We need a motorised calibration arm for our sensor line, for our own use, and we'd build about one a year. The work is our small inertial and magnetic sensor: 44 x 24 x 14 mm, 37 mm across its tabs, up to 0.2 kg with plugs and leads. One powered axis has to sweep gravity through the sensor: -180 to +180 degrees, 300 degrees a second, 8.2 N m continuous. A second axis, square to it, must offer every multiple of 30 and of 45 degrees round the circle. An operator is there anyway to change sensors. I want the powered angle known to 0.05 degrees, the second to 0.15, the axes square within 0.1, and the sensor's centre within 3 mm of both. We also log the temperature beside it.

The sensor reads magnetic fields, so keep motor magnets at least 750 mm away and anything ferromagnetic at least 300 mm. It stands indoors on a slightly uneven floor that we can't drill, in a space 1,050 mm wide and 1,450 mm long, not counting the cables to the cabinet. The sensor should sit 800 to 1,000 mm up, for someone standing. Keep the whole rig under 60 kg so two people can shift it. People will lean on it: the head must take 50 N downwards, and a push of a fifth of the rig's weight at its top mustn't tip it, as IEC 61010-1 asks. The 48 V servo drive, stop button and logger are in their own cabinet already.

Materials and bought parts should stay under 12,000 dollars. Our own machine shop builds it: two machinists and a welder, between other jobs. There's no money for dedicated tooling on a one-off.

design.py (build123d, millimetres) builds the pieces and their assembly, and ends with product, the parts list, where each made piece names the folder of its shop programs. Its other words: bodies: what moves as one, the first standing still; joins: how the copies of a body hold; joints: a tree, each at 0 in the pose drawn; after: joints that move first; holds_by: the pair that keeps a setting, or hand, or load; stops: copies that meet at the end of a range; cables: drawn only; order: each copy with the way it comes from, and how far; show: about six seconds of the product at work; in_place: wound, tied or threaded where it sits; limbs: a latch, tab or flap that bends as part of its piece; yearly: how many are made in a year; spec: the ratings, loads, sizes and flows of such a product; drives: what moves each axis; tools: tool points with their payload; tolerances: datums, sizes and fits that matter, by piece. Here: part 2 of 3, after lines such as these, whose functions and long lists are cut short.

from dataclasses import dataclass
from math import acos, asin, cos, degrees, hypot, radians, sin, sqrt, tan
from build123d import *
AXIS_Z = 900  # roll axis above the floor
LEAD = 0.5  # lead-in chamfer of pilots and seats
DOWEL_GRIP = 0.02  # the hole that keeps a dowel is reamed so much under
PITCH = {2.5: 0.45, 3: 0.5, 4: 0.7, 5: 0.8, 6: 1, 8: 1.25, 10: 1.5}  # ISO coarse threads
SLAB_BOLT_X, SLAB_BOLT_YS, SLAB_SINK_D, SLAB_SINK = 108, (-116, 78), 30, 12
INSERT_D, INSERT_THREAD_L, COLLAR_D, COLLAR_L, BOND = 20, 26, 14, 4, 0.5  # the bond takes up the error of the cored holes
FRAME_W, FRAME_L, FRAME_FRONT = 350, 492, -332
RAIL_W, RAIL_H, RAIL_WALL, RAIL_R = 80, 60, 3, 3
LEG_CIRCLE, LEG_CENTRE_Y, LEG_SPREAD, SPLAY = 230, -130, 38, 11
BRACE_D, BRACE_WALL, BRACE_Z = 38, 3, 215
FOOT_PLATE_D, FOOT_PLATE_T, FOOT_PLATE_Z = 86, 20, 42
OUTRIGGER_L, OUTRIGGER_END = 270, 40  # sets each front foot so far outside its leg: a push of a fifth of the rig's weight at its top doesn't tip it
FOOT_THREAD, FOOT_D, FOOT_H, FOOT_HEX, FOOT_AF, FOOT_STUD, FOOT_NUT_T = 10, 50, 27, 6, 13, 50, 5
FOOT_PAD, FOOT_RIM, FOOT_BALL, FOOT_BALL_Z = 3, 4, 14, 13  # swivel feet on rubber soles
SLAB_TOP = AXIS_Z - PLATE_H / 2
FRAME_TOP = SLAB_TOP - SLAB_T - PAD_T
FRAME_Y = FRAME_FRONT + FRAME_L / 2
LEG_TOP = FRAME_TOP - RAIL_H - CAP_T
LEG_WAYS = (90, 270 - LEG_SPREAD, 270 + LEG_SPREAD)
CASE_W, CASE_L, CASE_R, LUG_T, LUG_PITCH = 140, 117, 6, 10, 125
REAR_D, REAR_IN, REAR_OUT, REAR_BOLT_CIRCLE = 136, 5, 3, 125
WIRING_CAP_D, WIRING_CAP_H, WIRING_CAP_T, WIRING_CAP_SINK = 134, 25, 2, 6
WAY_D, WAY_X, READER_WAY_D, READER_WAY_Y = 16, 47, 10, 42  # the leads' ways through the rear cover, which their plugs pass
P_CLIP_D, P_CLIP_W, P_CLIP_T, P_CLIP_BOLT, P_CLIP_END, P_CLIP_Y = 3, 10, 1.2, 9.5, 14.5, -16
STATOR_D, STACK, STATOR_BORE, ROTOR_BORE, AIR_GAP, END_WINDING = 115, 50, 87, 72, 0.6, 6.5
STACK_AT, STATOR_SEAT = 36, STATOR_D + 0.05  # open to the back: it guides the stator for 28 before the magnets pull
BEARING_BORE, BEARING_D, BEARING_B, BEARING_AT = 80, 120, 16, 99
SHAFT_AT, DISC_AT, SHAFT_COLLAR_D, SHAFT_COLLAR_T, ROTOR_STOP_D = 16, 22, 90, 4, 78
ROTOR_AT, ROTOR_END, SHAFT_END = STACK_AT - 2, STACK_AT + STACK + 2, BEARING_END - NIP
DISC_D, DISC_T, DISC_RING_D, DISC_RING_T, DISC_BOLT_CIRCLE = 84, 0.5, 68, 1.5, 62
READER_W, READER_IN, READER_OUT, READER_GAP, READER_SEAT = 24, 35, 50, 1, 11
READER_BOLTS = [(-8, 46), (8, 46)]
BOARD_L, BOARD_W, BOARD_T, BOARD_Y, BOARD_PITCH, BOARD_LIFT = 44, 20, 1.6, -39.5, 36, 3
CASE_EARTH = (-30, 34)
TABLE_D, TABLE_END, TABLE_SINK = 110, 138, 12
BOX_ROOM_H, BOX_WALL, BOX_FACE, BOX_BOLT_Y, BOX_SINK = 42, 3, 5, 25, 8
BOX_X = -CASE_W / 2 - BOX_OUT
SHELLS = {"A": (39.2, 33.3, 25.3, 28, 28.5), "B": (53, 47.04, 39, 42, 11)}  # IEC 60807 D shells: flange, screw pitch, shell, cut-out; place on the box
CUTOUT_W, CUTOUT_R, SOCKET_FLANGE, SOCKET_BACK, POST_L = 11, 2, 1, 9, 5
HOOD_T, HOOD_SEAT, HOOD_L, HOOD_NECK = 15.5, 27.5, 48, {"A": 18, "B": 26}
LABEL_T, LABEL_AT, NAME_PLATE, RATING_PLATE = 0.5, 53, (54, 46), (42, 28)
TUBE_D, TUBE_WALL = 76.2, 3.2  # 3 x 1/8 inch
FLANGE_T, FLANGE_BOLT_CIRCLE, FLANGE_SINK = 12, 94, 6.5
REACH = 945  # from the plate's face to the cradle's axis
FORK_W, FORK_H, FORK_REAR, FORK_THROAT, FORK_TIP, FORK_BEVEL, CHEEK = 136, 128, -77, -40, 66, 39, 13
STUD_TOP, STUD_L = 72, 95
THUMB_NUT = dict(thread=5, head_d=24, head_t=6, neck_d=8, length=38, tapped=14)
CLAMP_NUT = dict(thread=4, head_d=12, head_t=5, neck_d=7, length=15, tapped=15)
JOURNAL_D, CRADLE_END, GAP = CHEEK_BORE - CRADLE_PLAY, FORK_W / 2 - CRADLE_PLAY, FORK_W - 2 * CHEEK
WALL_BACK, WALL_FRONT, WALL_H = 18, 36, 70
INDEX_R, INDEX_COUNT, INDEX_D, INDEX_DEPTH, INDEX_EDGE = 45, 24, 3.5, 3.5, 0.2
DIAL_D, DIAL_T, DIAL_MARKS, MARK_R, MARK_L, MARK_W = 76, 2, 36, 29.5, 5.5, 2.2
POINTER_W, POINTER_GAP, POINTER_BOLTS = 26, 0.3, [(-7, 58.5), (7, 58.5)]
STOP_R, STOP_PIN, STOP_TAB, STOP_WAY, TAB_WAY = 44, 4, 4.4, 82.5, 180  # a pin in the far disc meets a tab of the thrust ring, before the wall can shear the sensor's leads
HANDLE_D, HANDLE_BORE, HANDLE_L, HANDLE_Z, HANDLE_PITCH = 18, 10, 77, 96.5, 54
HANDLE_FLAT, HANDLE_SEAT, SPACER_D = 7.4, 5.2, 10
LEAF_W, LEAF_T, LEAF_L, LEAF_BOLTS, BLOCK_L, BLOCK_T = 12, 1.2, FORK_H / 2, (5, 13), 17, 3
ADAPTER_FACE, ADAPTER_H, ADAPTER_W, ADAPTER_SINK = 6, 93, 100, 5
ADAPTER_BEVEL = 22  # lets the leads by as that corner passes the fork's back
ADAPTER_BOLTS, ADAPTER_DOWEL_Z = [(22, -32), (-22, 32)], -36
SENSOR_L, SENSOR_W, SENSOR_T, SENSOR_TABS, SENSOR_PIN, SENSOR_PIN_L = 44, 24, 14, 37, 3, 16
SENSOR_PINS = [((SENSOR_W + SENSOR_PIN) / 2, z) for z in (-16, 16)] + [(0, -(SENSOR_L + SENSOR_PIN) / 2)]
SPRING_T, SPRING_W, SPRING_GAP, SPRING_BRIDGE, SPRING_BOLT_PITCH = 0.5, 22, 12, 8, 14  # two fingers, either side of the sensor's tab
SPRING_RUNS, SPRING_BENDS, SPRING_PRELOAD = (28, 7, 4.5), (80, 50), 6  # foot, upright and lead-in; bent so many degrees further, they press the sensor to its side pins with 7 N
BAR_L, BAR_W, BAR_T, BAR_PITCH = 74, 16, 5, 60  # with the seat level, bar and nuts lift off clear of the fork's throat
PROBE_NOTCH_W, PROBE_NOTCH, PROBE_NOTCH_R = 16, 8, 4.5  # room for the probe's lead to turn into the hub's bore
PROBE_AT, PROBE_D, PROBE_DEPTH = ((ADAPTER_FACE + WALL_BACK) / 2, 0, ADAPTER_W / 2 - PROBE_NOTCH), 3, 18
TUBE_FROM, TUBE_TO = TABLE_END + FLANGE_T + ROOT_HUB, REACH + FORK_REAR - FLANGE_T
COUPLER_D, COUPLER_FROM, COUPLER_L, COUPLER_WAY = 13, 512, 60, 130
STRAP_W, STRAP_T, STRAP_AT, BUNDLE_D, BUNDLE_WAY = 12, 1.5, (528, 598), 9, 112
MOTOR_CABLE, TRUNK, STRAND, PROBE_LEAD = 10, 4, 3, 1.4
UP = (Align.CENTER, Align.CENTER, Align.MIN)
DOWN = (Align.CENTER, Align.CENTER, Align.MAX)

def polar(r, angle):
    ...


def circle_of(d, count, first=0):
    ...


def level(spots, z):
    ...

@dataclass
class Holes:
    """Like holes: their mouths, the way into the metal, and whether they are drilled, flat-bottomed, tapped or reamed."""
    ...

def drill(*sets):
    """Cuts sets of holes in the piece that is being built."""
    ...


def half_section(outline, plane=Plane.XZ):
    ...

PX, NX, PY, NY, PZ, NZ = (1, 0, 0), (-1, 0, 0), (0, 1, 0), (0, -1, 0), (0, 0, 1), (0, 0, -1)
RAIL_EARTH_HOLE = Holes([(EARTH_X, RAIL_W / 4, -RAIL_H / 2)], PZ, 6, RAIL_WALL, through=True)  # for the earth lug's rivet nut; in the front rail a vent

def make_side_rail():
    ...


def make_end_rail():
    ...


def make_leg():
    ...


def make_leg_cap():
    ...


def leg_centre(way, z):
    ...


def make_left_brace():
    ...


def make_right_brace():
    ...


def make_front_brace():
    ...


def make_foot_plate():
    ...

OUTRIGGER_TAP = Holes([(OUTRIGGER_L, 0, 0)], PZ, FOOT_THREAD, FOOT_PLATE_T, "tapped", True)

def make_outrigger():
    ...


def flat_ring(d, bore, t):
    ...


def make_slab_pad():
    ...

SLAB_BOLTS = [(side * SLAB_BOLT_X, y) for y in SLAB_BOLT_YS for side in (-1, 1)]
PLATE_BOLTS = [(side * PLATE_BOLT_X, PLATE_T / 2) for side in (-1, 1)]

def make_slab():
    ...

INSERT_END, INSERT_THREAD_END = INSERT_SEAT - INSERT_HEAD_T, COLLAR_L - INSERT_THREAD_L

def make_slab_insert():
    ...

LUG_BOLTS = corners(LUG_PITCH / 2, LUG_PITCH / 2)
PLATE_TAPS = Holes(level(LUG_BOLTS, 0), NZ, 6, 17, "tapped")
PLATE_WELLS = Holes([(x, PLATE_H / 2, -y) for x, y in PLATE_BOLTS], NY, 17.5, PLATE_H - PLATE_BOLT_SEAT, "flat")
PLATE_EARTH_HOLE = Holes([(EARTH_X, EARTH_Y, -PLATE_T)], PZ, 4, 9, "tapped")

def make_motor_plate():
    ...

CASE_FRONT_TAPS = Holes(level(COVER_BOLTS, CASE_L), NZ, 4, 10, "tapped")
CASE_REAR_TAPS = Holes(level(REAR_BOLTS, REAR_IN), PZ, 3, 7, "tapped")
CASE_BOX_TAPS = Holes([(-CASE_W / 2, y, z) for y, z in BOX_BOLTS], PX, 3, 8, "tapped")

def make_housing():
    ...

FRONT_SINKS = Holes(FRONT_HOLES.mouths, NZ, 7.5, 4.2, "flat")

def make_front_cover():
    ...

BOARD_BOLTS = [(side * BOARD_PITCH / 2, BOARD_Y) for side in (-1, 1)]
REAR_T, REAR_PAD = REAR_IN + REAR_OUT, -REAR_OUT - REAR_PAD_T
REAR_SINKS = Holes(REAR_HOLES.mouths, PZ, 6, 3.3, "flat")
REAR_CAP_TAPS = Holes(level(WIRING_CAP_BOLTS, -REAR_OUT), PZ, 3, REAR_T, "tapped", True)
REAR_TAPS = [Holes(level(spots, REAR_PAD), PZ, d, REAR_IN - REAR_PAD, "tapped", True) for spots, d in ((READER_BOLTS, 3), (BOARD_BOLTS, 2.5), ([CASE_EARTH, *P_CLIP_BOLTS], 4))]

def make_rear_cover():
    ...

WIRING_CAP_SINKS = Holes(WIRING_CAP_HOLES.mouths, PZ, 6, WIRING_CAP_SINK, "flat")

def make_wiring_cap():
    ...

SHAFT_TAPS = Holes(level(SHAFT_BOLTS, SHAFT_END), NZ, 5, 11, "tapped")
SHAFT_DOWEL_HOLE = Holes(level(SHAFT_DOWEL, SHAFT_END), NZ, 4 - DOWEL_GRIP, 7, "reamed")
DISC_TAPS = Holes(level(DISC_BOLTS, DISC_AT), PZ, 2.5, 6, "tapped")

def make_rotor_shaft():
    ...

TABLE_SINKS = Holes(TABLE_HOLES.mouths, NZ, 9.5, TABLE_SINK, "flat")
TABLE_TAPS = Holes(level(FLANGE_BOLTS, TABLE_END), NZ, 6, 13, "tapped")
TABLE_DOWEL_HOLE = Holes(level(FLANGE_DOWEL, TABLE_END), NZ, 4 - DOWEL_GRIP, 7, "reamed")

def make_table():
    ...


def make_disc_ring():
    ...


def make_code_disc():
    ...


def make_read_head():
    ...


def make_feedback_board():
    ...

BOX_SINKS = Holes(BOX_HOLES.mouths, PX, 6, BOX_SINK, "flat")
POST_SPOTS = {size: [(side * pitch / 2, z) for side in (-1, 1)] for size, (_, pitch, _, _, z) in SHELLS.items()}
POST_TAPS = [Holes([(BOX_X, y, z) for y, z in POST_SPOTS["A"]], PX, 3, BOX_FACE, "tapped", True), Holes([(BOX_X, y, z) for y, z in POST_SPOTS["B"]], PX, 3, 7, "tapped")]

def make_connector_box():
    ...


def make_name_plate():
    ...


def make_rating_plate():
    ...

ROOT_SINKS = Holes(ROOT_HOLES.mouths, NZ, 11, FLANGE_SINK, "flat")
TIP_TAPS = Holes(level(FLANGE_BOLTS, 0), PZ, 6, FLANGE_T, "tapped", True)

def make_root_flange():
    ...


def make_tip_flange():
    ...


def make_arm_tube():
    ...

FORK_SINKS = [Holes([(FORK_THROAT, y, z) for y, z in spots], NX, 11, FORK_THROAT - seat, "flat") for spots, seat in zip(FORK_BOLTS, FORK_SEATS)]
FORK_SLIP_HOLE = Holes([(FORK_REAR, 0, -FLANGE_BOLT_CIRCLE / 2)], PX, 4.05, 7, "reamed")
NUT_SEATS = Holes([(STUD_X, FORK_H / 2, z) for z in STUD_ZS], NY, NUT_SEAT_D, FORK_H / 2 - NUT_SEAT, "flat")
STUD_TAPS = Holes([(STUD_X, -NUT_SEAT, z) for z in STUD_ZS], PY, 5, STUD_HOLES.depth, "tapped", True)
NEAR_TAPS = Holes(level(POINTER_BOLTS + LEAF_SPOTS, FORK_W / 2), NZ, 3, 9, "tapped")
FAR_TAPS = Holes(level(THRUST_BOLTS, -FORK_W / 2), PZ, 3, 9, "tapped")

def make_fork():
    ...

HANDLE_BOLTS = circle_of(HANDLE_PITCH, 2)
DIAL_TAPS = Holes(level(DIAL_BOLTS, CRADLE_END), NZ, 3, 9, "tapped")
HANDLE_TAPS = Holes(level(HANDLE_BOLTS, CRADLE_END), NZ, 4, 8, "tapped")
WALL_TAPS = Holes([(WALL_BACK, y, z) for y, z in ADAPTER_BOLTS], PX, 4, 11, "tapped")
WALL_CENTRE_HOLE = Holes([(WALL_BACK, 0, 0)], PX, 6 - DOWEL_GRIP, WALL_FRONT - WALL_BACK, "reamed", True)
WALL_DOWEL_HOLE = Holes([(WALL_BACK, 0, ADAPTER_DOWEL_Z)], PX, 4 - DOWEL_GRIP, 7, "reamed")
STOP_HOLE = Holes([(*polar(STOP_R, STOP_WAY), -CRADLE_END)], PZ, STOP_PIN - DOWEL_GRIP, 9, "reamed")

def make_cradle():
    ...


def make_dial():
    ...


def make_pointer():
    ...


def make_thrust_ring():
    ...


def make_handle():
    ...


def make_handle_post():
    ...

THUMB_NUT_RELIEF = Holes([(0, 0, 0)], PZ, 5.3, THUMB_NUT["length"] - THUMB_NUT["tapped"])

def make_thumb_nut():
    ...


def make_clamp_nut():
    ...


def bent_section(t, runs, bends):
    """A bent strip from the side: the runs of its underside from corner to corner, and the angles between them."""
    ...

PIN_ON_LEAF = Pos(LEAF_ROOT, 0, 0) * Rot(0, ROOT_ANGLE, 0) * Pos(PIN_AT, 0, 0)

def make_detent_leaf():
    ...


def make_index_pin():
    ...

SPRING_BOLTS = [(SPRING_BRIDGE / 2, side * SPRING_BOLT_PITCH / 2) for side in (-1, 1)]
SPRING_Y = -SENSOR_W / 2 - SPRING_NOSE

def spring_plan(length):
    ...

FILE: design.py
def make_side_spring():
    with BuildPart() as spring:
        extrude(bent_section(SPRING_T, SPRING_RUNS, SPRING_BENDS), amount=SPRING_W / 2, both=True)
        extrude(spring_plan(sum(SPRING_RUNS)), amount=SENSOR_T, mode=Mode.INTERSECT)
    return spring.part


def strip(start, length, width, t, holes, d):
    with BuildPart() as part:
        with BuildSketch():
            with Locations((start + length / 2, 0)):
                RectangleRounded(length, width, 1.5)
            with Locations(*[(x, 0) for x in holes]):
                Circle(d / 2, mode=Mode.SUBTRACT)
        extrude(amount=t)
    return part.part


DETENT_BLOCK = dict(start=0, length=BLOCK_L, width=LEAF_W, t=BLOCK_T, holes=LEAF_BOLTS, d=3.4)
CLAMP_BAR = dict(start=-BAR_L / 2, length=BAR_L, width=BAR_W, t=BAR_T, holes=(-BAR_PITCH / 2, BAR_PITCH / 2), d=4.5)


def make_detent_block():
    return strip(**DETENT_BLOCK)


def make_clamp_bar():
    return strip(**CLAMP_BAR)


ADAPTER_T = WALL_BACK - ADAPTER_FACE
ADAPTER_HOLES = Holes([(ADAPTER_FACE, y, z) for y, z in ADAPTER_BOLTS], PX, 4.5, ADAPTER_T, through=True)
ADAPTER_SINKS = Holes(ADAPTER_HOLES.mouths, PX, 7.5, ADAPTER_SINK, "flat")
ADAPTER_SLIP_HOLES = [Holes([(ADAPTER_FACE, 0, z)], PX, d, ADAPTER_T, "reamed", True) for z, d in ((0, 6.03), (ADAPTER_DOWEL_Z, 4.05))]
ADAPTER_TAPS = Holes([(ADAPTER_FACE, y, 0) for y in CLAMP_BAR["holes"]], PX, 4, ADAPTER_T, "tapped", True)
SENSOR_PIN_HOLES = Holes([(ADAPTER_FACE, y, z) for y, z in SENSOR_PINS], PX, SENSOR_PIN - DOWEL_GRIP, 6, "reamed")
SPRING_TAPS = Holes([(ADAPTER_FACE, SPRING_Y + along, z) for along, z in SPRING_BOLTS], PX, 3, 7, "tapped")
PROBE_HOLE = Holes([PROBE_AT], NZ, PROBE_D + 0.1, PROBE_DEPTH)


def adapter_outline():
    with BuildSketch(Plane.YZ.offset(ADAPTER_FACE)) as outline:
        Rectangle(ADAPTER_H, ADAPTER_W)
        chamfer(outline.vertices().sort_by_distance((ADAPTER_H, ADAPTER_W, 0))[0], ADAPTER_BEVEL)
        fillet(outline.vertices(), 1)
    return outline.sketch


def make_adapter():
    with BuildPart() as adapter:
        extrude(adapter_outline(), amount=ADAPTER_T)
        with BuildSketch(Plane.YZ.offset(ADAPTER_FACE)):
            with Locations((0, ADAPTER_W / 2)):
                RectangleRounded(PROBE_NOTCH_W, 2 * PROBE_NOTCH, PROBE_NOTCH_R)
        extrude(amount=ADAPTER_T, mode=Mode.SUBTRACT)
        drill(ADAPTER_HOLES, ADAPTER_SINKS, *ADAPTER_SLIP_HOLES, ADAPTER_TAPS, SPRING_TAPS, SENSOR_PIN_HOLES, PROBE_HOLE)
    return adapter.part


# ---------------------------------------------------------------- bought parts

CAP_HEADS = {2.5: (4.5, 2), 3: (5.5, 2.5), 4: (7, 3), 5: (8.5, 4), 6: (10, 5), 8: (13, 6), 10: (16, 8)}  # ISO 4762: head, key


def make_cap_screw(d, length):
    head, key = CAP_HEADS[d]
    with BuildPart() as screw:
        revolve(half_section([(0, -length), (d / 2, -length, d / 10), (d / 2, 0), (head / 2, 0), (head / 2, d, d / 10), (0, d)]), Axis.Z)
        with BuildSketch(Plane.XY.offset(d)):
            RegularPolygon(key / 2, 6, major_radius=False)
        extrude(amount=-0.55 * d, mode=Mode.SUBTRACT)
    return screw.part


def make_pan_screw(length, d=3, head=5.6, tall=2.4):  # ISO 7045
    with BuildPart() as screw:
        Cylinder(head / 2, tall, align=UP)
        fillet(screw.edges().sort_by(Axis.Z)[-1], tall / 2)
        Cylinder(d / 2, length, align=DOWN)
        for turn in (0, 90):
            with Locations((0, 0, tall)):
                Box(d, 0.7, tall, rotation=(0, 0, turn), mode=Mode.SUBTRACT)
    return screw.part


def make_pin(d, length, align=UP):
    with BuildPart() as pin:
        Cylinder(d / 2, length, align=align)
        chamfer(pin.edges().filter_by(GeomType.CIRCLE), d / 10)
    return pin.part


def make_lock_nut():  # ISO 4035 M10
    with BuildPart() as nut:
        with BuildSketch():
            RegularPolygon(8, 6, major_radius=False)
        extrude(amount=FOOT_NUT_T)
        revolve(half_section([(FOOT_THREAD / 2, 0), (9.3, 0, 1.1), (9.3, FOOT_NUT_T, 1.1), (FOOT_THREAD / 2, FOOT_NUT_T)]), Axis.Z, mode=Mode.INTERSECT)
    return nut.part


def make_foot_stud():
    ball = FOOT_BALL_Z - FOOT_H
    with BuildPart() as stud:
        Cylinder(FOOT_THREAD / 2, FOOT_STUD, align=UP)
        chamfer(stud.edges().sort_by(Axis.Z)[-1], 0.9)
        with BuildSketch():
            RegularPolygon(FOOT_AF / 2, 6, major_radius=False)
        extrude(amount=-FOOT_HEX)
        with Locations((0, 0, ball)):
            Sphere(FOOT_BALL / 2)
            Cylinder(4, -FOOT_HEX - ball, align=UP)
    return stud.part


def make_foot_base():
    ball, sole = FOOT_BALL_Z - FOOT_H, FOOT_PAD - FOOT_H
    with BuildPart() as base:
        revolve(half_section([(0, -FOOT_H), (FOOT_D / 2 - 1, -FOOT_H), (FOOT_D / 2 - 1, sole), (FOOT_D / 2, sole), (FOOT_D / 2, sole + FOOT_RIM, 1), (12, ball + 0.5), (10, ball + 3.4), (0, ball + 3.4)]), Axis.Z)
        with Locations((0, 0, ball)):
            Sphere(FOOT_BALL / 2 + 0.1, mode=Mode.SUBTRACT)
    return base.part


def make_p_clip():
    with BuildPart() as clip:
        with BuildSketch(Plane.XZ):
            Rectangle(P_CLIP_END, 2 * P_CLIP_T, align=(Align.MIN, Align.MIN))
            with Locations((0, P_CLIP_D / 2 + P_CLIP_T)):
                Circle(P_CLIP_D / 2 + P_CLIP_T)
                Circle(P_CLIP_D / 2, mode=Mode.SUBTRACT)
        extrude(amount=P_CLIP_W / 2, both=True)
        fillet(clip.edges().filter_by(Axis.Z).group_by(Axis.X)[-1], 4)
        with Locations((P_CLIP_BOLT, 0, 0)):
            Hole(2.2)
    return clip.part


def make_rivet_nut(d, body, head, head_t, length, neck, neck_l):
    with BuildPart() as nut:
        revolve(half_section([(d / 2, -length), (body / 2, -length, 0.4), (body / 2, 0), (head / 2, 0), (head / 2, head_t), (neck / 2, head_t), (neck / 2, -neck_l), (d / 2, -neck_l)]), Axis.Z)
    return nut.part


SLAB_NUT = dict(d=8, body=10.9, head=16, head_t=1.5, length=16.5, neck=9, neck_l=8.5)
EARTH_NUT = dict(d=4, body=5.9, head=9, head_t=1, length=10, neck=4.7, neck_l=5.5)
LUG_THICK, LUG_END, LUG_BARREL = 0.8, 12, 4


def make_earth_lug():
    with BuildPart() as lug:
        with BuildSketch():
            Circle(8.5 / 2)
            Rectangle(7.6, 3.4, align=(Align.MIN, Align.CENTER))
            Circle(4.3 / 2, mode=Mode.SUBTRACT)
        extrude(amount=LUG_THICK)
        with BuildSketch(Plane.YZ.offset(LUG_END)):
            with Locations((0, LUG_BARREL / 2)):
                Circle(LUG_BARREL / 2)
                Circle(LUG_BARREL / 2 - LUG_THICK, mode=Mode.SUBTRACT)
        extrude(amount=-5)
    return lug.part


WINDING_OUT, WINDING_IN, SLOTS, POLES, LEAD_STUB = STATOR_D / 2 - 2.8, STATOR_BORE / 2 + 1.3, 24, 28, 3
WINDING_MID = (WINDING_OUT + WINDING_IN) / 2
PHASES = [polar(WINDING_MID, 180 + k * 360 / SLOTS) for k in (-1, 0, 1)]


def make_stator():
    with BuildPart() as stack:
        with BuildSketch():
            Circle(STATOR_D / 2)
            Circle(STATOR_BORE / 2, mode=Mode.SUBTRACT)
            with PolarLocations(STATOR_BORE / 2, SLOTS):
                Rectangle(2.4, 1.2, mode=Mode.SUBTRACT)  # slot mouths
        extrude(amount=STACK)
    return stack.part


def make_windings():
    with BuildPart() as windings:
        for z, out in ((0, -END_WINDING), (STACK, END_WINDING)):
            revolve(half_section([(WINDING_IN, z), (WINDING_OUT, z), (WINDING_OUT, z + out, 2), (WINDING_IN, z + out, 2)]), Axis.Z)
            with Locations((0, 0, z + out)):
                with PolarLocations(WINDING_MID, SLOTS, 180 / SLOTS):
                    Box(WINDING_OUT - WINDING_IN + 2, 1.2, 1.5 * END_WINDING, mode=Mode.SUBTRACT)  # between the coils
    return windings.part


def make_motor_leads():
    top = STACK + END_WINDING
    with BuildPart() as leads:
        with BuildSketch(Plane.XY.offset(top)):  # board of the Hall sensors
            Circle(WINDING_MID + 2)
            Circle(STATOR_BORE / 2 + 0.4, mode=Mode.SUBTRACT)
            Rectangle(STATOR_D, STATOR_D, align=(Align.MAX, Align.CENTER), mode=Mode.SUBTRACT)
        extrude(amount=1.2)
        for k in (-1, 0, 1):
            way = k * 240 / POLES
            with Locations(Location((*polar(STATOR_BORE / 2 + 0.65, way), STACK + 0.2), (0, 0, way))):
                Box(1, 2.8, END_WINDING + 0.8, align=UP)
        with Locations((WINDING_MID, 0, top)):
            Box(1.2, 7, 2.5, align=UP)  # pads of the sensor leads
        with Locations(*level(PHASES, top)):
            Cylinder(1.3, LEAD_STUB, align=UP)
    return leads.part


def make_magnet_ring():
    outer = STATOR_BORE / 2 - AIR_GAP
    with BuildPart() as rotor:
        with BuildSketch():
            Circle(outer)
            Circle(ROTOR_BORE / 2, mode=Mode.SUBTRACT)
            with PolarLocations(outer, POLES):
                Rectangle(7.6, 0.5, mode=Mode.SUBTRACT)  # between the magnets
        extrude(amount=ROTOR_END - ROTOR_AT)
    return rotor.part


RACE_R, RACE_H = 49.5, 4.3


def make_bearing_outer_ring():
    r, mid = RACE_R + 0.25, BEARING_B / 2
    with BuildPart() as ring:
        revolve(half_section([(r, 0), (BEARING_D / 2, 0, 0.8), (BEARING_D / 2, BEARING_B, 0.8), (r, BEARING_B), (r, mid + RACE_H), (r + RACE_H, mid), (r, mid - RACE_H)]), Axis.Z)
    return ring.part


def make_bearing_inner_ring():
    r, mid = RACE_R - 0.25, BEARING_B / 2
    rollers = [(r, mid - RACE_H), (RACE_R, mid - RACE_H), (RACE_R + RACE_H, mid), (RACE_R, mid + RACE_H), (r, mid + RACE_H)]
    with BuildPart() as ring:
        revolve(half_section([(BEARING_BORE / 2, 0, 0.8), (r, 0), *rollers, (r, BEARING_B), (BEARING_BORE / 2, BEARING_B, 0.8)]), Axis.Z)
    return ring.part


def d_shape(length, width, z):
    with BuildSketch(Plane.XY.offset(z)) as sketch:
        Trapezoid(length, width, 80)
        fillet(sketch.vertices(), 2.4)
    return sketch.sketch


def make_socket(size):
    flange, pitch, shell, cutout, _ = SHELLS[size]
    with BuildPart() as socket:
        with BuildSketch():
            RectangleRounded(flange, 12.5, 1)
            with GridLocations(pitch, 0, 2, 1):
                Circle(1.6, mode=Mode.SUBTRACT)
        extrude(amount=SOCKET_FLANGE)
        extrude(d_shape(shell, 8.3, SOCKET_FLANGE), amount=6)
        with BuildSketch():
            RectangleRounded(cutout - 0.6, CUTOUT_W - 0.6, CUTOUT_R)
        extrude(amount=-SOCKET_BACK)
    return socket.part


def make_plug(size):
    flange, pitch, shell, _, _ = SHELLS[size]
    face = SOCKET_FLANGE + POST_L
    half = [(flange / 2 + 1, 2), (flange / 2 + 1, HOOD_SEAT), (pitch / 2 - 3.5, HOOD_SEAT), (HOOD_NECK[size] / 2, HOOD_L - 10), (HOOD_NECK[size] / 2, HOOD_L)]
    with BuildPart() as plug:
        with BuildSketch(Plane.XZ):
            Polygon(*half, *[(-x, z) for x, z in half[::-1]], align=None)
        extrude(amount=HOOD_T / 2, both=True)
        chamfer(plug.faces().sort_by(Axis.Y)[0].edges() + plug.faces().sort_by(Axis.Y)[-1].edges(), 1)
        Box(flange + 0.2, 11, face, align=UP, mode=Mode.SUBTRACT)
        extrude(d_shape(shell + 0.1, 8.4, face), amount=1, mode=Mode.SUBTRACT)
        with GridLocations(pitch, 0, 2, 1):
            Hole(1.6)
        with BuildSketch(Plane.XZ):  # the cable clamp's screws
            with Locations((0, HOOD_L - 5)):
                with GridLocations(HOOD_NECK[size] - 3, 0, 2, 1):
                    Circle(2.6)
        extrude(amount=HOOD_T / 2 + 0.5, both=True)
    return plug.part


def make_jack_post():
    with BuildPart() as post:
        with BuildSketch():
            RegularPolygon(4.75 / 2, 6, major_radius=False)
        extrude(amount=POST_L)
        Cylinder(1.5, 6, align=DOWN)
        drill(Holes([(0, 0, POST_L)], NZ, 3, POST_L - 0.5, "flat"))
    return post.part


DATA_AT, ANTENNA_AT, SENSOR_PLUG_L, PLUG_GRIP = -3, 8, 14, 0.03


def make_sensor():
    with BuildPart() as sensor:
        with BuildSketch():
            RectangleRounded(SENSOR_L, SENSOR_W, 2)
        extrude(amount=SENSOR_T)
        chamfer(sensor.faces().sort_by(Axis.Z)[-1].edges(), 1)
        with BuildSketch():
            SlotOverall(SENSOR_TABS, 8, rotation=90)
            with GridLocations(0, SENSOR_TABS - 7, 1, 2):
                Circle(1.2, mode=Mode.SUBTRACT)
        extrude(amount=2.5)
        with Locations((SENSOR_L / 2, DATA_AT, SENSOR_T / 2)):
            Box(8, 10, 5, mode=Mode.SUBTRACT)  # micro-D socket
        drill(Holes([(SENSOR_L / 2, ANTENNA_AT, SENSOR_T / 2)], NX, 2.4, 4, "flat"))  # MMCX socket
    return sensor.part


def make_data_plug():
    with BuildPart() as plug:
        Box(7, 14, SENSOR_PLUG_L, align=UP)
        chamfer(plug.faces().sort_by(Axis.Z)[-1].edges(), 1.5)
        Box(5 + PLUG_GRIP, 10 + PLUG_GRIP, 4, align=DOWN)
    return plug.part


def make_antenna_plug():
    with BuildPart() as plug:
        revolve(half_section([(0, -4), (1.2, -4, 0.3), (1.2, 0), (2.5, 0), (2.5, SENSOR_PLUG_L, LEAD), (0, SENSOR_PLUG_L)]), Axis.Z)
    return plug.part


def make_coupler():
    r, mid = COUPLER_D / 2, COUPLER_L / 2
    with BuildPart() as coupler:
        revolve(half_section([(0, 0), (r, 0, 1.5), (r, mid - 2), (r - 1, mid - 2), (r - 1, mid + 2), (r, mid + 2), (r, COUPLER_L - 10), (r - 2, COUPLER_L), (0, COUPLER_L)]), Axis.Z)
    return coupler.part


def strap(d, way, ends):
    """Round the tube and what lies on it, d across; its free ends (root, way, length) stand off."""
    r, centre = TUBE_D / 2, Vector(polar((TUBE_D + d) / 2, way))
    spread = degrees(acos((TUBE_D - d) / (TUBE_D + d)))

    def hull(grow):
        with BuildSketch() as sketch:
            Circle(r + grow)
            with Locations(centre):
                Circle(d / 2 + grow)
            Polygon(polar(r + grow, way - spread), *[centre + Vector(polar(d / 2 + grow, way + side * spread)) for side in (-1, 1)], polar(r + grow, way + spread), align=None)
        return sketch.sketch

    with BuildPart() as part:
        extrude(hull(STRAP_T), amount=STRAP_W / 2, both=True)
        for root, heading, length in ends:
            with Locations(Location(root, heading)):
                Box(length, STRAP_T, STRAP_W, align=(Align.MIN, Align.CENTER, Align.CENTER))
        extrude(hull(0), amount=STRAP_W, both=True, mode=Mode.SUBTRACT)
    return part.part


def make_coupler_strap():
    return strap(COUPLER_D, COUPLER_WAY, [(polar(TUBE_D / 2 + COUPLER_D + 1, COUPLER_WAY), COUPLER_WAY + 80, 14)])


def make_lead_strap():
    return strap(BUNDLE_D, BUNDLE_WAY, [(polar(TUBE_D / 2 + BUNDLE_D + 1, BUNDLE_WAY), BUNDLE_WAY - 75, 26), (polar(TUBE_D / 2 + 1, 205), 265, 16)])


THREE_CABLES, TWO_CABLES = circle_of(2 * MOTOR_CABLE / sqrt(3), 3), circle_of(MOTOR_CABLE, 2)


def make_cable_tie(cables):
    """Drawn tight round cables with these centres."""
    with BuildPart() as tie:
        with BuildSketch():
            for width, mode in ((MOTOR_CABLE + 1.2, Mode.ADD), (MOTOR_CABLE - 1.2, Mode.SUBTRACT)):
                for a, b in zip(cables, cables[1:] + cables[:1]):
                    SlotCenterPoint((Vector(a) + Vector(b)) / 2, b, width, mode=mode)
            with Locations((cables[0][0] + MOTOR_CABLE / 2 + 2.3, 0)):
                Rectangle(4.6, 5)
        extrude(amount=1.8, both=True)
    return tie.part


# ---------------------------------------------------------------- places

ROLL = Location(Plane((0, 0, AXIS_Z), x_dir=PX, z_dir=NY))
HEAD = Location(Plane((0, -REACH, AXIS_Z), x_dir=NY, z_dir=NX))
FLIP = Rot(180, 0, 0)
STATOR = ROLL * Pos(0, 0, STACK_AT + STACK) * FLIP
SOCKETS = {size: ROLL * Location(Plane((BOX_X, 0, z), x_dir=PY, z_dir=NX)) for size, (*_, z) in SHELLS.items()}
SENSOR = HEAD * Location(Plane((ADAPTER_FACE, 0, 0), x_dir=PZ, z_dir=NX))
LEAF = HEAD * Location(Plane((-INDEX_R, -LEAF_L, FORK_W / 2), x_dir=PY, z_dir=PZ))
SPRING = HEAD * Location(Plane((ADAPTER_FACE, SPRING_Y, 0), x_dir=PY, z_dir=NX))
BEHIND = Pos(0, 0, REAR_PAD) * Rot(0, 180, 0)  # onto the rear cover's outer face
BOARD = BEHIND * Pos(0, BOARD_Y, BOARD_LIFT)
P_CLIPS = [ROLL * BEHIND * Pos(side * WAY_X, P_CLIP_Y) * Rot(0, 0, 90 + 90 * side) for side in (1, -1)]
COUPLER = ROLL * Pos(*polar((TUBE_D + COUPLER_D) / 2, COUPLER_WAY), COUPLER_FROM)
REAR_RAIL = Pos(0, FRAME_FRONT + FRAME_L - RAIL_W / 2, FRAME_TOP - RAIL_H / 2)
RAIL_EARTH = REAR_RAIL * Location(Plane(RAIL_EARTH_HOLE.mouths[0], x_dir=PY, z_dir=NZ))
LUGS = [ROLL * Pos(*CASE_EARTH) * BEHIND * Rot(0, 0, -45), ROLL * Location(Plane(PLATE_EARTH_HOLE.mouths[0], x_dir=PX, z_dir=NZ)), RAIL_EARTH * Pos(0, 0, EARTH_NUT["head_t"])]
FLOOR_PLUGS = [Location(Plane((x, 250, HOOD_T / 2 + 0.5), x_dir=PX, z_dir=NY)) for x in (-235, -165, -300, -105)]  # three to the drive, one to the logger
TIES = [Pos(-215, -20, 826) * Rot(0, 14, 0) * Rot(0, 0, 90), Pos(-211, -23, 478) * Rot(0, 0, 90)]


def seats(frame, holes, sunk=0):
    """Where the screws or pins of a set of holes stand: sunk under the mouth, pointing in."""
    return [frame * Location(Plane(Vector(mouth) + Vector(holes.way) * sunk, z_dir=-Vector(holes.way))) for mouth in holes.mouths]


def brace_place(first, second):
    a, b = leg_centre(first, BRACE_Z), leg_centre(second, BRACE_Z)
    return Location(Plane((a + b) / 2, x_dir=b - a, z_dir=leg_centre(first, LEG_TOP) + leg_centre(second, LEG_TOP) - a - b))


LEG_ENDS = [Pos(*tuple(leg_centre(way, FOOT_PLATE_Z + FOOT_PLATE_T))[:2]) for way in LEG_WAYS]
OUTRIGGERS = [LEG_ENDS[1] * Rot(0, 0, 180), LEG_ENDS[2]]
FEET = [LEG_ENDS[0], *[place * Pos(OUTRIGGER_L, 0) for place in OUTRIGGERS]]


def raised(places, z):
    return [place * Pos(0, 0, z) for place in places]


def many(places, piece):
    return [place * piece for place in places]


if __name__ == "__main__":
    side_rail = [Pos(side * (FRAME_W - RAIL_W) / 2, FRAME_Y, FRAME_TOP - RAIL_H / 2) * Rot(0, 0, -90) * Rot(90 - 90 * side, 0, 0) for side in (-1, 1)]
    posts = [SOCKETS[size] * Pos(x, 0, SOCKET_FLANGE) for size in SHELLS for x, _ in POST_SPOTS[size]]
    bar = SENSOR * Pos(0, 0, SENSOR_T) * Rot(0, 0, 90)
    assembly = Compound(children=[
        *many(side_rail, make_side_rail()),  # Side rail
        *many([REAR_RAIL, Pos(0, FRAME_FRONT + RAIL_W / 2, FRAME_TOP - RAIL_H / 2) * Rot(0, 0, 180)], make_end_rail()),  # End rail
        *many([Pos(leg_centre(way, LEG_TOP)) for way in LEG_WAYS], make_leg_cap()),  # Leg cap
        *many([Pos(leg_centre(way, LEG_TOP)) * Rot(0, 0, way) * Rot(0, -SPLAY, 0) for way in LEG_WAYS], make_leg()),  # Leg
        brace_place(*LEG_WAYS[:2]) * make_left_brace(),  # Left brace-1
        brace_place(*LEG_WAYS[::2]) * make_right_brace(),  # Right brace-1
        brace_place(*LEG_WAYS[1:]) * make_front_brace(),  # Front brace-1
        LEG_ENDS[0] * Pos(0, 0, FOOT_PLATE_Z) * make_foot_plate(),  # Foot plate-1
        *many(raised(OUTRIGGERS, FOOT_PLATE_Z), make_outrigger()),  # Outrigger
        *many(raised(FEET, FOOT_H), make_foot_stud()),  # Foot stud
        *many(raised(FEET, FOOT_H), make_foot_base()),  # Foot base
        *many(raised(FEET, FOOT_PLATE_Z - FOOT_NUT_T), make_lock_nut()),  # Foot lock nut
        *many([Pos(x, y, FRAME_TOP) for x, y in SLAB_BOLTS], make_rivet_nut(**SLAB_NUT)),  # Rivet nut
        RAIL_EARTH * make_rivet_nut(**EARTH_NUT),  # Earth rivet nut-1
        *many([Pos(x, y, FRAME_TOP) for x, y in SLAB_BOLTS], make_slab_pad()),  # Slab pad
        Pos(0, 0, SLAB_TOP) * make_slab(),  # Granite slab-1
        *many([Pos(x, y, SLAB_TOP - SLAB_SINK) for x, y in SLAB_BOLTS], flat_ring(24, 8.4, 2)),  # Slab washer
        *many([Pos(x, y, SLAB_TOP - SLAB_SINK + 2) for x, y in SLAB_BOLTS], make_cap_screw(8, 55)),  # Slab screw
        *many([Pos(x, y, SLAB_TOP) for x, y in PLATE_BOLTS], make_slab_insert()),  # Slab insert
        ROLL * make_motor_plate(),  # Motor plate-1
        *many(seats(ROLL, PLATE_WELLS, PLATE_WELLS.depth), make_cap_screw(10, 55)),  # Plate screw
        *many(LUGS, make_earth_lug()),  # Earth lug
        *many([lug * Pos(0, 0, LUG_THICK) for lug in LUGS[:2]], make_cap_screw(4, 8)),  # Earth screw
        LUGS[2] * Pos(0, 0, LUG_THICK) * make_cap_screw(4, 12),  # Rail earth screw-1
        ROLL * make_housing(),  # Housing-1
        *many([ROLL * Pos(x, y, LUG_T) for x, y in LUG_BOLTS], make_cap_screw(6, 25)),  # Stage screw
        STATOR * make_stator(),  # Stator-1
        STATOR * make_windings(),  # Windings-1
        STATOR * make_motor_leads(),  # Motor leads-1
        ROLL * Pos(0, 0, ROTOR_AT) * make_magnet_ring(),  # Magnet ring-1
        ROLL * make_rotor_shaft(),  # Rotor shaft-1
        ROLL * Pos(0, 0, BEARING_AT) * make_bearing_outer_ring(),  # Bearing outer ring-1
        ROLL * Pos(0, 0, BEARING_AT) * make_bearing_inner_ring(),  # Bearing inner ring-1
        ROLL * make_front_cover(),  # Front cover-1
        *many(seats(ROLL, FRONT_SINKS, FRONT_SINKS.depth), make_cap_screw(4, 12)),  # Front cover screw
        ROLL * make_table(),  # Table-1
        *many(seats(ROLL, TABLE_SINKS, TABLE_SINK), make_cap_screw(5, 20)),  # Table screw
        *many(seats(ROLL, SHAFT_DOWEL_HOLE, 7) + seats(ROLL, TABLE_DOWEL_HOLE, 7), make_pin(4, 12)),  # Stage dowel
        ROLL * Pos(0, 0, DISC_AT - DISC_T) * make_code_disc(),  # Code disc-1
        ROLL * Pos(0, 0, DISC_AT - DISC_T - DISC_RING_T) * make_disc_ring(),  # Disc ring-1

        *many(seats(ROLL, DISC_TAPS, -DISC_T - DISC_RING_T), make_cap_screw(2.5, 6)),  # Disc screw
        ROLL * make_rear_cover(),  # Rear cover-1
        *many(seats(ROLL, REAR_SINKS, REAR_SINKS.depth), make_cap_screw(3, 10)),  # Rear cover screw
        ROLL * Pos(0, 0, REAR_IN) * make_read_head(),  # Read head-1
        *many([ROLL * Pos(x, y, REAR_IN + READER_SEAT) for x, y in READER_BOLTS], make_cap_screw(3, 16)),  # Read head screw
        *many([ROLL * BEHIND * Pos(x, y) for x, y in BOARD_BOLTS], flat_ring(5, 2.7, BOARD_LIFT)),  # Board spacer
        ROLL * BOARD * make_feedback_board(),  # Feedback board-1
        *many([ROLL * BEHIND * Pos(x, y, BOARD_LIFT + BOARD_T) for x, y in BOARD_BOLTS], make_cap_screw(2.5, 10)),  # Board screw
        *many(P_CLIPS, make_p_clip()),  # Lead clip
        *many([clip * Pos(P_CLIP_BOLT, 0, 2 * P_CLIP_T) for clip in P_CLIPS], make_pan_screw(10, 4, 8, 3.1)),  # Lead clip screw
        ROLL * make_wiring_cap(),  # Wiring cap-1
        *many(seats(ROLL, WIRING_CAP_SINKS, WIRING_CAP_SINK), make_cap_screw(3, 25)),  # Wiring cap screw
        ROLL * make_connector_box(),  # Connector box-1
        *many(seats(ROLL, BOX_SINKS, BOX_SINK), make_cap_screw(3, 25)),  # Box screw
        SOCKETS["A"] * make_socket("A"),  # Power socket-1
        SOCKETS["B"] * make_socket("B"),  # Feedback socket-1
        *many(posts, make_jack_post()),  # Jack post
        *many([SOCKETS["A"], FLOOR_PLUGS[0]], make_plug("A")),  # Power plug
        *many([SOCKETS["B"], *FLOOR_PLUGS[1:3]], make_plug("B")),  # Feedback plug
        *many([post * Pos(0, 0, HOOD_SEAT - SOCKET_FLANGE) for post in posts], make_pan_screw(25)),  # Plug screw
        TIES[0] * make_cable_tie(THREE_CABLES),  # Upper cable tie-1
        TIES[1] * make_cable_tie(TWO_CABLES),  # Lower cable tie-1
        ROLL * Location(Plane((0, CASE_W / 2, LABEL_AT), x_dir=PX, z_dir=PY)) * make_name_plate(),  # Name plate-1
        ROLL * Location(Plane((-CASE_W / 2, 0, LABEL_AT), x_dir=PY, z_dir=NX)) * make_rating_plate(),  # Rating plate-1
        ROLL * Pos(0, 0, TABLE_END) * make_root_flange(),  # Root flange-1
        *many(seats(ROLL * Pos(0, 0, TABLE_END), ROOT_SINKS, FLANGE_SINK), make_cap_screw(6, 16)),  # Flange screw
        ROLL * Pos(0, 0, TUBE_FROM) * make_arm_tube(),  # Arm tube-1
        ROLL * Pos(0, 0, TUBE_TO + FLANGE_T) * FLIP * make_tip_flange(),  # Tip flange-1
        HEAD * make_fork(),  # Fork-1
        *many(seats(HEAD, FORK_SINKS[0], FORK_SINKS[0].depth), make_cap_screw(6, 40)),  # Long fork screw
        *many(seats(HEAD, FORK_SINKS[1], FORK_SINKS[1].depth), make_cap_screw(6, 30)),  # Short fork screw
        *many(seats(HEAD, FORK_SLIP_HOLE, 5) + seats(HEAD, WALL_DOWEL_HOLE, 7), make_pin(4, 12)),  # Head dowel
        *many(seats(HEAD, NUT_SEATS, FORK_H / 2 - STUD_TOP), make_pin(5, STUD_L, DOWN)),  # Cheek stud
        *many(seats(HEAD, NUT_SEATS, NUT_SEATS.depth), make_thumb_nut()),  # Thumb nut
        HEAD * make_cradle(),  # Cradle-1
        seats(HEAD, STOP_HOLE, STOP_HOLE.depth)[0] * make_pin(STOP_PIN, 12),  # Stop pin-1
        HEAD * Pos(0, 0, CRADLE_END) * make_dial(),  # Dial-1
        *many(seats(HEAD, DIAL_TAPS, -DIAL_T), make_pan_screw(10)),  # Dial screw
        HEAD * Pos(0, 0, FORK_W / 2) * make_pointer(),  # Pointer-1
        *many([HEAD * Pos(x, y, FORK_W / 2 + DIAL_T) for x, y in POINTER_BOLTS], make_pan_screw(10)),  # Pointer screw
        HEAD * Pos(0, 0, -FORK_W / 2 - DIAL_T) * make_thrust_ring(),  # Thrust ring-1
        *many(seats(HEAD, FAR_TAPS, -DIAL_T), make_pan_screw(10)),  # Thrust ring screw
        LEAF * make_detent_block(),  # Detent block-1
        LEAF * Pos(0, 0, BLOCK_T) * make_detent_leaf(),  # Detent leaf-1
        LEAF * Pos(0, 0, BLOCK_T) * PIN_ON_LEAF * make_index_pin(),  # Index pin-1
        *many([LEAF * Pos(x, 0, BLOCK_T + LEAF_T) for x in LEAF_BOLTS], make_pan_screw(10)),  # Detent screw
        *many(seats(HEAD, HANDLE_TAPS, -DIAL_T), make_handle_post()),  # Handle post
        HEAD * Location(Plane((0, 0, HANDLE_Z), x_dir=PY, z_dir=PX)) * make_handle(),  # Handle-1
        *many([HEAD * Pos(x, y, HANDLE_Z - HANDLE_SEAT) for x, y in HANDLE_BOLTS], make_cap_screw(4, 30)),  # Handle screw
        HEAD * make_adapter(),  # Adapter-1
        *many(seats(HEAD, ADAPTER_SINKS, ADAPTER_SINK), make_cap_screw(4, 16)),  # Adapter screw
        seats(HEAD, WALL_CENTRE_HOLE, 9)[0] * make_pin(6, 16),  # Centre dowel-1
        *many(seats(HEAD, SENSOR_PIN_HOLES, SENSOR_PIN_HOLES.depth), make_pin(SENSOR_PIN, SENSOR_PIN_L)),  # Sensor pin
        SPRING * make_side_spring(),  # Side spring-1
        *many(seats(HEAD, SPRING_TAPS, -SPRING_T), make_pan_screw(6)),  # Side spring screw
        seats(HEAD, PROBE_HOLE, PROBE_DEPTH)[0] * make_pin(PROBE_D, PROBE_DEPTH),  # Temperature probe-1
        SENSOR * make_sensor(),  # Sensor-1
        SENSOR * Pos(SENSOR_L / 2, DATA_AT, SENSOR_T / 2) * Rot(0, 90, 0) * make_data_plug(),  # Data plug-1
        SENSOR * Pos(SENSOR_L / 2, ANTENNA_AT, SENSOR_T / 2) * Rot(0, 90, 0) * make_antenna_plug(),  # Antenna plug-1
        bar * make_clamp_bar(),  # Clamp bar-1
        *many(seats(HEAD, ADAPTER_TAPS, -30), make_pin(4, 40, DOWN)),  # Clamp stud
        *many(seats(HEAD, ADAPTER_TAPS, -SENSOR_T - BAR_T), make_clamp_nut()),  # Clamp nut
        COUPLER * make_coupler(),  # Lead coupler-1
        ROLL * Pos(0, 0, STRAP_AT[0]) * make_coupler_strap(),  # Coupler strap-1
        ROLL * Pos(0, 0, STRAP_AT[1]) * make_lead_strap(),  # Lead strap-1
        FLOOR_PLUGS[3] * make_plug("A"),  # Logger plug-1
    ])

# ---------------------------------------------------------------- product

ALU = "aluminium 6061-T6"
BLACK = "black anodised"
A2 = "stainless steel"
MOTOR = "frameless torque motor kit 115 x 50, bore 72, 48 V 15.7 A, 8.2 N m, with Hall sensors and thermistor"
BEARING = "crossed roller bearing 80 x 120 x 16, split outer ring, 42.1 kN"
ENCODER = "optical encoder kit, code disc 84 x 54 and read head, absolute 20 bit with battery-backed turn counter, 5 V 0.15 A"
FOOT = "levelling foot M10 x 50, base 50, rubber pad, 350 kg"


def thread(d, start, end, male=False):
    return {"male": male, "d": d, "pitch": PITCH[d], "from": list(start), "to": list(end)}


def nut_thread(nut):
    return thread(nut["d"], (0, 0, -nut["neck_l"]), (0, 0, -nut["length"]))


def made(name, material=ALU, finish="aluminium", taps=(), bores=(), **more):
    threads = [thread(h.d, mouth, Vector(mouth) + Vector(h.way) * h.depth) for h in taps for mouth in h.mouths] + [thread(d, (0, 0, a), (0, 0, b)) for d, a, b in bores]
    return {name: {"folder": name.lower().replace(" ", "_"), "material": material, "finish": finish, **({"threads": threads} if threads else {}), **more}}


def bought(name, sold_as, material=None, finish=None, **more):
    return {name: {"bought": sold_as, **({"material": material, "finish": finish or material} if material else {}), **more}}


def copies(name, count, first=1):
    return [f"{name}-{k}" for k in range(first, count + 1)]


def at(frame, x, y, z):
    return tuple((frame * Pos(x, y, z)).position)


def way(frame, direction):
    return tuple(Vector(at(frame, *direction)) - frame.position)


def cable(d, finish, first, *stretches, last):
    """Stretches are (body, points); the cable leaves and arrives along first and last, and runs smoothly between."""
    spots = [(body, Vector(point)) for body, points in stretches for point in points]
    ways = [Vector(first), *[(b[1] - a[1]).normalized() * (c[1] - b[1]).length + (c[1] - b[1]).normalized() * (b[1] - a[1]).length for a, b, c in zip(spots, spots[1:], spots[2:])], Vector(last)]
    return {"d": d, "finish": finish, "through": [[body, list(point), list(along.normalized())] for (body, point), along in zip(spots, ways)]}


def inside(*points):
    return "frame", [at(ROLL, *point) for point in points]


def put(names, source, travel, **more):
    return {"put": [names] if isinstance(names, str) else names, "from": list(source), "travel": travel, **more}


SOCKET_X, STUB_Z, PADS_Z = BOX_X + SOCKET_BACK, STACK_AT - END_WINDING - LEAD_STUB, STACK_AT - END_WINDING - 2.5
HEADERS = {"J1": (0, -5), "J2": (9, 4), "J3": (-1.5, 4), "J4": (-9.5, 4)}  # on the board: to the socket, encoder, Hall sensors, thermistor
PLUG_H = 6.3  # a JST SH header with its plug in
J1, J2, J3, J4 = [(at(BOARD, x, y, BOARD_T + PLUG_H), at(BOARD, x, y, BOARD_T)) for x, y in HEADERS.values()]
CLIPPED_Z = REAR_PAD - P_CLIP_T - P_CLIP_D / 2
LOOP_X, LOOP_Z, LOOP_R = -66, 22.8, 8.6  # one spare turn of each phase lead lies behind the power socket: it comes out 50 to be soldered
LUG_ENDS = [at(lug, LUG_END, 0, LUG_BARREL / 2) for lug in LUGS]
UPPER_TIE, LOWER_TIE = [[at(tie, x, y, 0) for x, y in cables] for tie, cables in zip(TIES, (THREE_CABLES, TWO_CABLES))]
FLOOR_ENDS = [at(plug, 0, 0, HOOD_L) for plug in FLOOR_PLUGS]
PLUG_END = SENSOR_L / 2 + SENSOR_PLUG_L


def clipped(x):
    return [(x, P_CLIP_Y + side * P_CLIP_W / 2, CLIPPED_Z) for side in (1, -1)]


def spare_turn(first_y, last_y):
    return [(LOOP_X + x, first_y + (last_y - first_y) * k / 8, LOOP_Z + z) for k in range(9) for x, z in [polar(LOOP_R, 270 - 45 * k)]]


# Electrics. The servo drive, its fuses, the stop button and the logger stand in a cabinet of their own; no mains reaches the rig.
#   48 V from the drive, three phases, 15.7 A running and 38 A at its limit: screened power cable 3 x 4 mm2, power plug and socket (40 A contacts), phase leads, windings.
#   Earth: the cable's screen, through hood and socket's shell to a lug on the rear cover. Lug seat, screw seats and the housing's back are left bare, which bonds the plate; a wire bonds the stand across the granite.
#   5 V 0.2 A from the drive's feedback ports: encoder cable and Hall cable, 25-way plug and socket, J1 of the feedback board; from there J2 to the read head (BiSS-C), J3 to the Hall sensors, J4 to the winding's thermistor.
#   3.6 V from a cell in the drive's cabinet, by the encoder cable, J1 and J2: the read head counts whole turns with the power off, so the drive tells +180 from -180 and keeps its travel limits.
#   5 V 0.1 A from the logger: trunk lead and coupler (10 cores and a coax), then the sensor's data lead, its antenna lead, and the four cores of the temperature probe.
#   The stop button opens both torque-off inputs of the drive. There is no brake and no fan.
# The stage's signal leads and earth wire are drawn straight through the rear cover as it closes, then clipped and plugged in on its outer face: no slack lies by the code disc.
# The loop on the slab pays out for the roll, the loops in the cradle and under the handle for the index.
# The grey lead enters the cradle through the hub and doesn't run on over the cheek, where indexing would drag it
CABLES = [
    cable(MOTOR_CABLE, "black rubber", NX, ("frame", [at(SOCKETS["A"], 0, 0, HOOD_L), (-183, -28, 889), (-209, -25, 860), UPPER_TIE[1], (-229, -26, 755), (-222, -28, 614), (-213, -28, 520), LOWER_TIE[1], (-214, -28, 435), (-218, -28, 300), (-226, -10, 110), (-235, 90, 12), FLOOR_ENDS[0]]), last=PY),
    cable(MOTOR_CABLE, "black rubber", NX, ("frame", [at(SOCKETS["B"], MOTOR_CABLE / 2, 0, HOOD_L), (-183, -11, 892), (-205, -13, 859), UPPER_TIE[0], (-215, -9, 749), (-202, -8, 638), (-185, -11, 550), (-178, -11, 435), (-168, -11, 300), (-164, 5, 110), (-165, 100, 12), FLOOR_ENDS[1]]), last=PY),
    cable(MOTOR_CABLE, "black rubber", NX, ("frame", [at(SOCKETS["B"], -MOTOR_CABLE / 2, 0, HOOD_L), (-177, -13, 881), (-199, -20, 854), UPPER_TIE[2], (-220, -20, 755), (-217, -19, 614), (-211, -18, 520), LOWER_TIE[0], (-206, -18, 430), (-192, -18, 300), (-196, -5, 110), (-260, 80, 22), FLOOR_ENDS[2]]), last=PY),
    *[cable(2.6, colour, PY, inside((x, -y, STUB_Z), (x - 4.5, (first - y) / 2, STUB_Z - 9.5), *spare_turn(first, last), (-73, last, 16.5), (-80, pin, 26), (SOCKET_X, pin, SHELLS["A"][4])), last=NX)
      for (x, y), (first, last, pin), colour in zip(PHASES, ((-13, -8.5, -6.9), (-3, 1.5, 0), (13, 8.5, 6.9)), ("red plastic", "white plastic", "blue plastic"))],
    cable(2.4, "green plastic", way(LUGS[0], PX), ("frame", [LUG_ENDS[0]]), inside((-44, 18, -9), (-46, 9, -8.5), (-46, 3.5, -2), (-48.5, 5, 6.5), (-54.5, 12, 11), (-66, 17, 15), (-77, 17, 24), (SOCKET_X, 12, SHELLS["A"][4])), last=NX),
    cable(2.4, "green plastic", PX, ("frame", [LUG_ENDS[1], (100, 88, 806), (108, 135, 798), (100, 168, 760), (78, 178, 705), (62, 170, 681), LUG_ENDS[2]]), last=NY),
    cable(2.6, "grey plastic", PY, inside(*J1[::-1], (-2.5, -44.5, -21.6), (-9, -44.5, -24.2), (-24, -41.5, -22), (-41, -32, -11), *clipped(-WAY_X)[::-1], (-46.5, -4, -5), (-46.5, -1, 2), (-49, -2, 8), (-55, -3, 10.6), (-72, -3, 10.6), (SOCKET_X, 0, SHELLS["B"][4])), last=NX),
    cable(2, "grey plastic", PY, inside((0, READER_WAY_Y, REAR_IN), (0, READER_WAY_Y, REAR_PAD), (-2, 38, -13), (-14, 24, -17), (-24, 0, -19), (-16, -22, -22), (-10.5, -31, -22), *J2), last=NY),
    cable(2, "grey plastic", PY, inside((WINDING_MID, 2, PADS_Z), (WINDING_MID, 2, 14), (48, 2, 1), (47.3, -1, -5.3), *clipped(WAY_X + 0.5), (41, -31, -12), (24, -38, -21), (8, -37.5, -23), (3.5, -36, -20.5), *J3), last=NY),
    cable(1.2, "white plastic", PY, inside((WINDING_MID, -2, PADS_Z), (WINDING_MID, -2, 14), (46, -2, 1), (45.5, -4, -5.5), *clipped(WAY_X - 1), (40, -29, -12), (25, -33, -19), (14, -35, -20.5), *J4), last=NY),
    cable(TRUNK, "black rubber", NY,
          ("frame", [FLOOR_ENDS[3], (-110, 160, 14), (-128, 110, 100), (-118, 100, 244), (-84, 100, 384), (-63, 100, 556), (-40, 60, 655), (60, -40, 672), (158, -105, 670), (184, -122, 678), (189, -140, 716), (178, -162, 770), (145, -190, 794), (80, -238, 790), (21, -251, 790), (-36, -280, 790), (-66, -318, 790), (-78, -368, 784), (-63, -411, 784), (-35, -415, 794)]),
          ("arm", [(5, -385, 845), (12, -440, 854), (-2, -500, 858), (-26, -510, 868), (-41, -500, 894), (-38, -492, 917), (-32, -499, 930), at(COUPLER, 0, 0, 0)]), last=NY),
    cable(STRAND, "black rubber", NY, ("arm", [at(COUPLER, 1.2, 1.2, COUPLER_L), (-14, -598, 940), (-14, -630, 948), (-14, -680, 963), (-15, -751, 982), (-18, -820, 996), (-21, -864, 998), (-26, -897, 990), (-33, -915, 973), (-40, -921, 952)]),
          ("cradle", [at(HEAD, -25, 16, 46), at(HEAD, -32, -14, 48), at(HEAD, -20, -30, 50), at(HEAD, -5, -23, 51), at(HEAD, -2, -8, 48), at(SENSOR, PLUG_END, DATA_AT, SENSOR_T / 2)]), last=PX),
    cable(STRAND, "black rubber", NY, ("arm", [at(COUPLER, -1.2, -1.2, COUPLER_L), (-17.5, -598, 938), (-17.5, -646, 947), (-17, -708, 956), (-17, -777, 968), (-19, -832, 985), (-21, -873, 993), (-23, -902, 986), (-28, -921, 971), (-35, -926, 952)]),
          ("cradle", [at(HEAD, -21, 20, 40), at(HEAD, -29, -8, 40), at(HEAD, -19, -20, 43), at(HEAD, -10, -18, 48), at(HEAD, -4, 3, 49), at(SENSOR, PLUG_END, ANTENNA_AT, SENSOR_T / 2)]), last=PX),
    cable(PROBE_LEAD, "grey plastic", NY, ("arm", [at(COUPLER, -1.5, 1.8, COUPLER_L), (-16.5, -598, 941.5), (-16, -630, 949), (-16.3, -680, 963), (-17.3, -751, 982), (-20.3, -820, 996), (-23.3, -864, 998), (-28.5, -897, 988), (-40, -912, 970), (-66, -909, 969), (-72, -908, 952),
                                                   *[at(HEAD, *point) for point in ((-38, 28, 75), (-37, 0, 78), (-34, -21, 79), (-23, -30, 80), (-12, -23, 80), (-6, -10, 80), (-1.5, -2.5, 77))]]),
          ("cradle", [at(HEAD, 0, 0, CRADLE_END + DIAL_T), at(HEAD, 3, 0, GAP / 2), at(HEAD, 7.5, 0, 48.5), at(HEAD, *PROBE_AT)]), last=PX),
]

ARM = ["Table-1", "Rotor shaft-1", "Magnet ring-1", "Bearing inner ring-1", "Code disc-1", "Disc ring-1", *copies("Disc screw", 3), *copies("Table screw", 8), *copies("Stage dowel", 2),
       "Root flange-1", *copies("Flange screw", 6), "Arm tube-1", "Tip flange-1", "Fork-1", *copies("Long fork screw", 2), *copies("Short fork screw", 4), "Head dowel-1",
       *copies("Cheek stud", 2), *copies("Thumb nut", 2), "Pointer-1", *copies("Pointer screw", 2), "Thrust ring-1", *copies("Thrust ring screw", 3),
       "Detent block-1", "Detent leaf-1", "Index pin-1", *copies("Detent screw", 2), "Lead coupler-1", "Coupler strap-1", "Lead strap-1"]
CRADLE = ["Cradle-1", "Stop pin-1", "Dial-1", *copies("Dial screw", 4), "Handle-1", *copies("Handle post", 2), *copies("Handle screw", 2), "Adapter-1", *copies("Adapter screw", 2), "Centre dowel-1", "Head dowel-2",
          *copies("Sensor pin", 3), "Side spring-1", *copies("Side spring screw", 2), "Temperature probe-1", "Sensor-1", "Data plug-1", "Antenna plug-1", "Clamp bar-1", *copies("Clamp stud", 2), *copies("Clamp nut", 2)]

product = {
    "name": "Motorized calibration rotation arm",
    "yearly": 1,
    "pieces": {
        **made("Side rail"), **made("End rail"), **made("Leg cap"), **made("Leg"), **made("Left brace"), **made("Right brace"), **made("Front brace"),
        **made("Foot plate", bores=[(FOOT_THREAD, 0, FOOT_PLATE_T)]), **made("Outrigger", taps=[OUTRIGGER_TAP]),
        **made("Slab pad", "aluminium 5052-H32"),
        **made("Slab insert", "stainless steel 303", "stainless steel", bores=[(10, COLLAR_L, INSERT_THREAD_END)]),
        **made("Motor plate", taps=[PLATE_TAPS, PLATE_EARTH_HOLE]),
        **made("Housing", finish=BLACK, taps=[CASE_FRONT_TAPS, CASE_REAR_TAPS, CASE_BOX_TAPS]),
        **made("Front cover", finish=BLACK), **made("Rear cover", finish=BLACK, taps=[REAR_CAP_TAPS, *REAR_TAPS]), **made("Wiring cap", finish=BLACK), **made("Connector box", finish=BLACK, taps=POST_TAPS),
        **made("Rotor shaft", "stainless steel 303", "stainless steel", taps=[SHAFT_TAPS, DISC_TAPS]),
        **made("Table", taps=[TABLE_TAPS]), **made("Disc ring", "aluminium 5052-H32"),
        **made("Feedback board", "FR4", "green"),
        **made("Name plate", "aluminium 5052-H32"), **made("Rating plate", "aluminium 5052-H32"),
        **made("Root flange"), **made("Arm tube"), **made("Tip flange", taps=[TIP_TAPS]),
        **made("Fork", taps=[STUD_TAPS, NEAR_TAPS, FAR_TAPS]),
        **made("Thumb nut", bores=[(5, THUMB_NUT["length"], THUMB_NUT_RELIEF.depth)]),
        **made("Cradle", finish="hard anodised aluminium", taps=[DIAL_TAPS, HANDLE_TAPS, WALL_TAPS]),
        **made("Dial", "aluminium 5052-H32", BLACK, inside="aluminium"), **made("Pointer", "aluminium 5052-H32", BLACK, inside="aluminium"),  # cut from sheet that is sold black anodised: ticks and slots come out bright
        **made("Thrust ring", "brass C260", "brass"),
        **made("Detent block", "brass C260", "brass"), **made("Detent leaf", "phosphor bronze", "bronze"), **made("Index pin", "phosphor bronze", "bronze", set=True),
        **made("Handle"), **made("Handle post"), **made("Adapter", taps=[ADAPTER_TAPS, SPRING_TAPS]), **made("Side spring", "phosphor bronze", "bronze", flexible=True),
        **made("Clamp bar", "brass C260", "brass"), **made("Clamp nut", "brass C360", "brass", bores=[(4, CLAMP_NUT["length"], 0)]),
        **bought("Granite slab", "granite surface plate 305 x 457 x 42, lapped and core-drilled", "granite", "#6e6e66 stone", grams=15500),
        **bought("Foot stud", FOOT, "zinc steel", grams=46.7, threads=[thread(FOOT_THREAD, (0, 0, 0), (0, 0, FOOT_STUD), True)]),
        **bought("Foot base", FOOT, "pa6", "black plastic", grams=17.8),
        **bought("Foot lock nut", "ISO4035 M10"),
        **bought("Rivet nut", "blind rivet nut M8, flat head, sheet 0.5-3, steel", "zinc steel", grams=6.73, threads=[nut_thread(SLAB_NUT)]),
        **bought("Earth rivet nut", "blind rivet nut M4, flat head, sheet 0.5-3, steel", "zinc steel", grams=1.38, threads=[nut_thread(EARTH_NUT)]),
        **bought("Slab washer", "large or penny washer ISO7093 M8, 24 x 2, zinc steel", "zinc steel", grams=6.2),
        **bought("Slab screw", "ISO4762 M8x55", A2), **bought("Plate screw", "ISO4762 M10x55"), **bought("Stage screw", "ISO4762 M6x25", A2),
        **bought("Earth lug", "bare crimp ring terminal M4, 4 mm2", "copper, tinned", "tin", grams=0.8), **bought("Earth screw", "ISO4762 M4x8"), **bought("Rail earth screw", "ISO4762 M4x12"),
        **bought("Stator", MOTOR, "laminated silicon steel", "steel", grams=1097.2),
        **bought("Windings", MOTOR, "copper, potted", "copper", grams=370),
        **bought("Motor leads", MOTOR, "copper wire in ptfe, glass-epoxy board", "green", grams=5.24),
        **bought("Magnet ring", MOTOR, "steel ring with neodymium magnets", "nickel", grams=683.4),
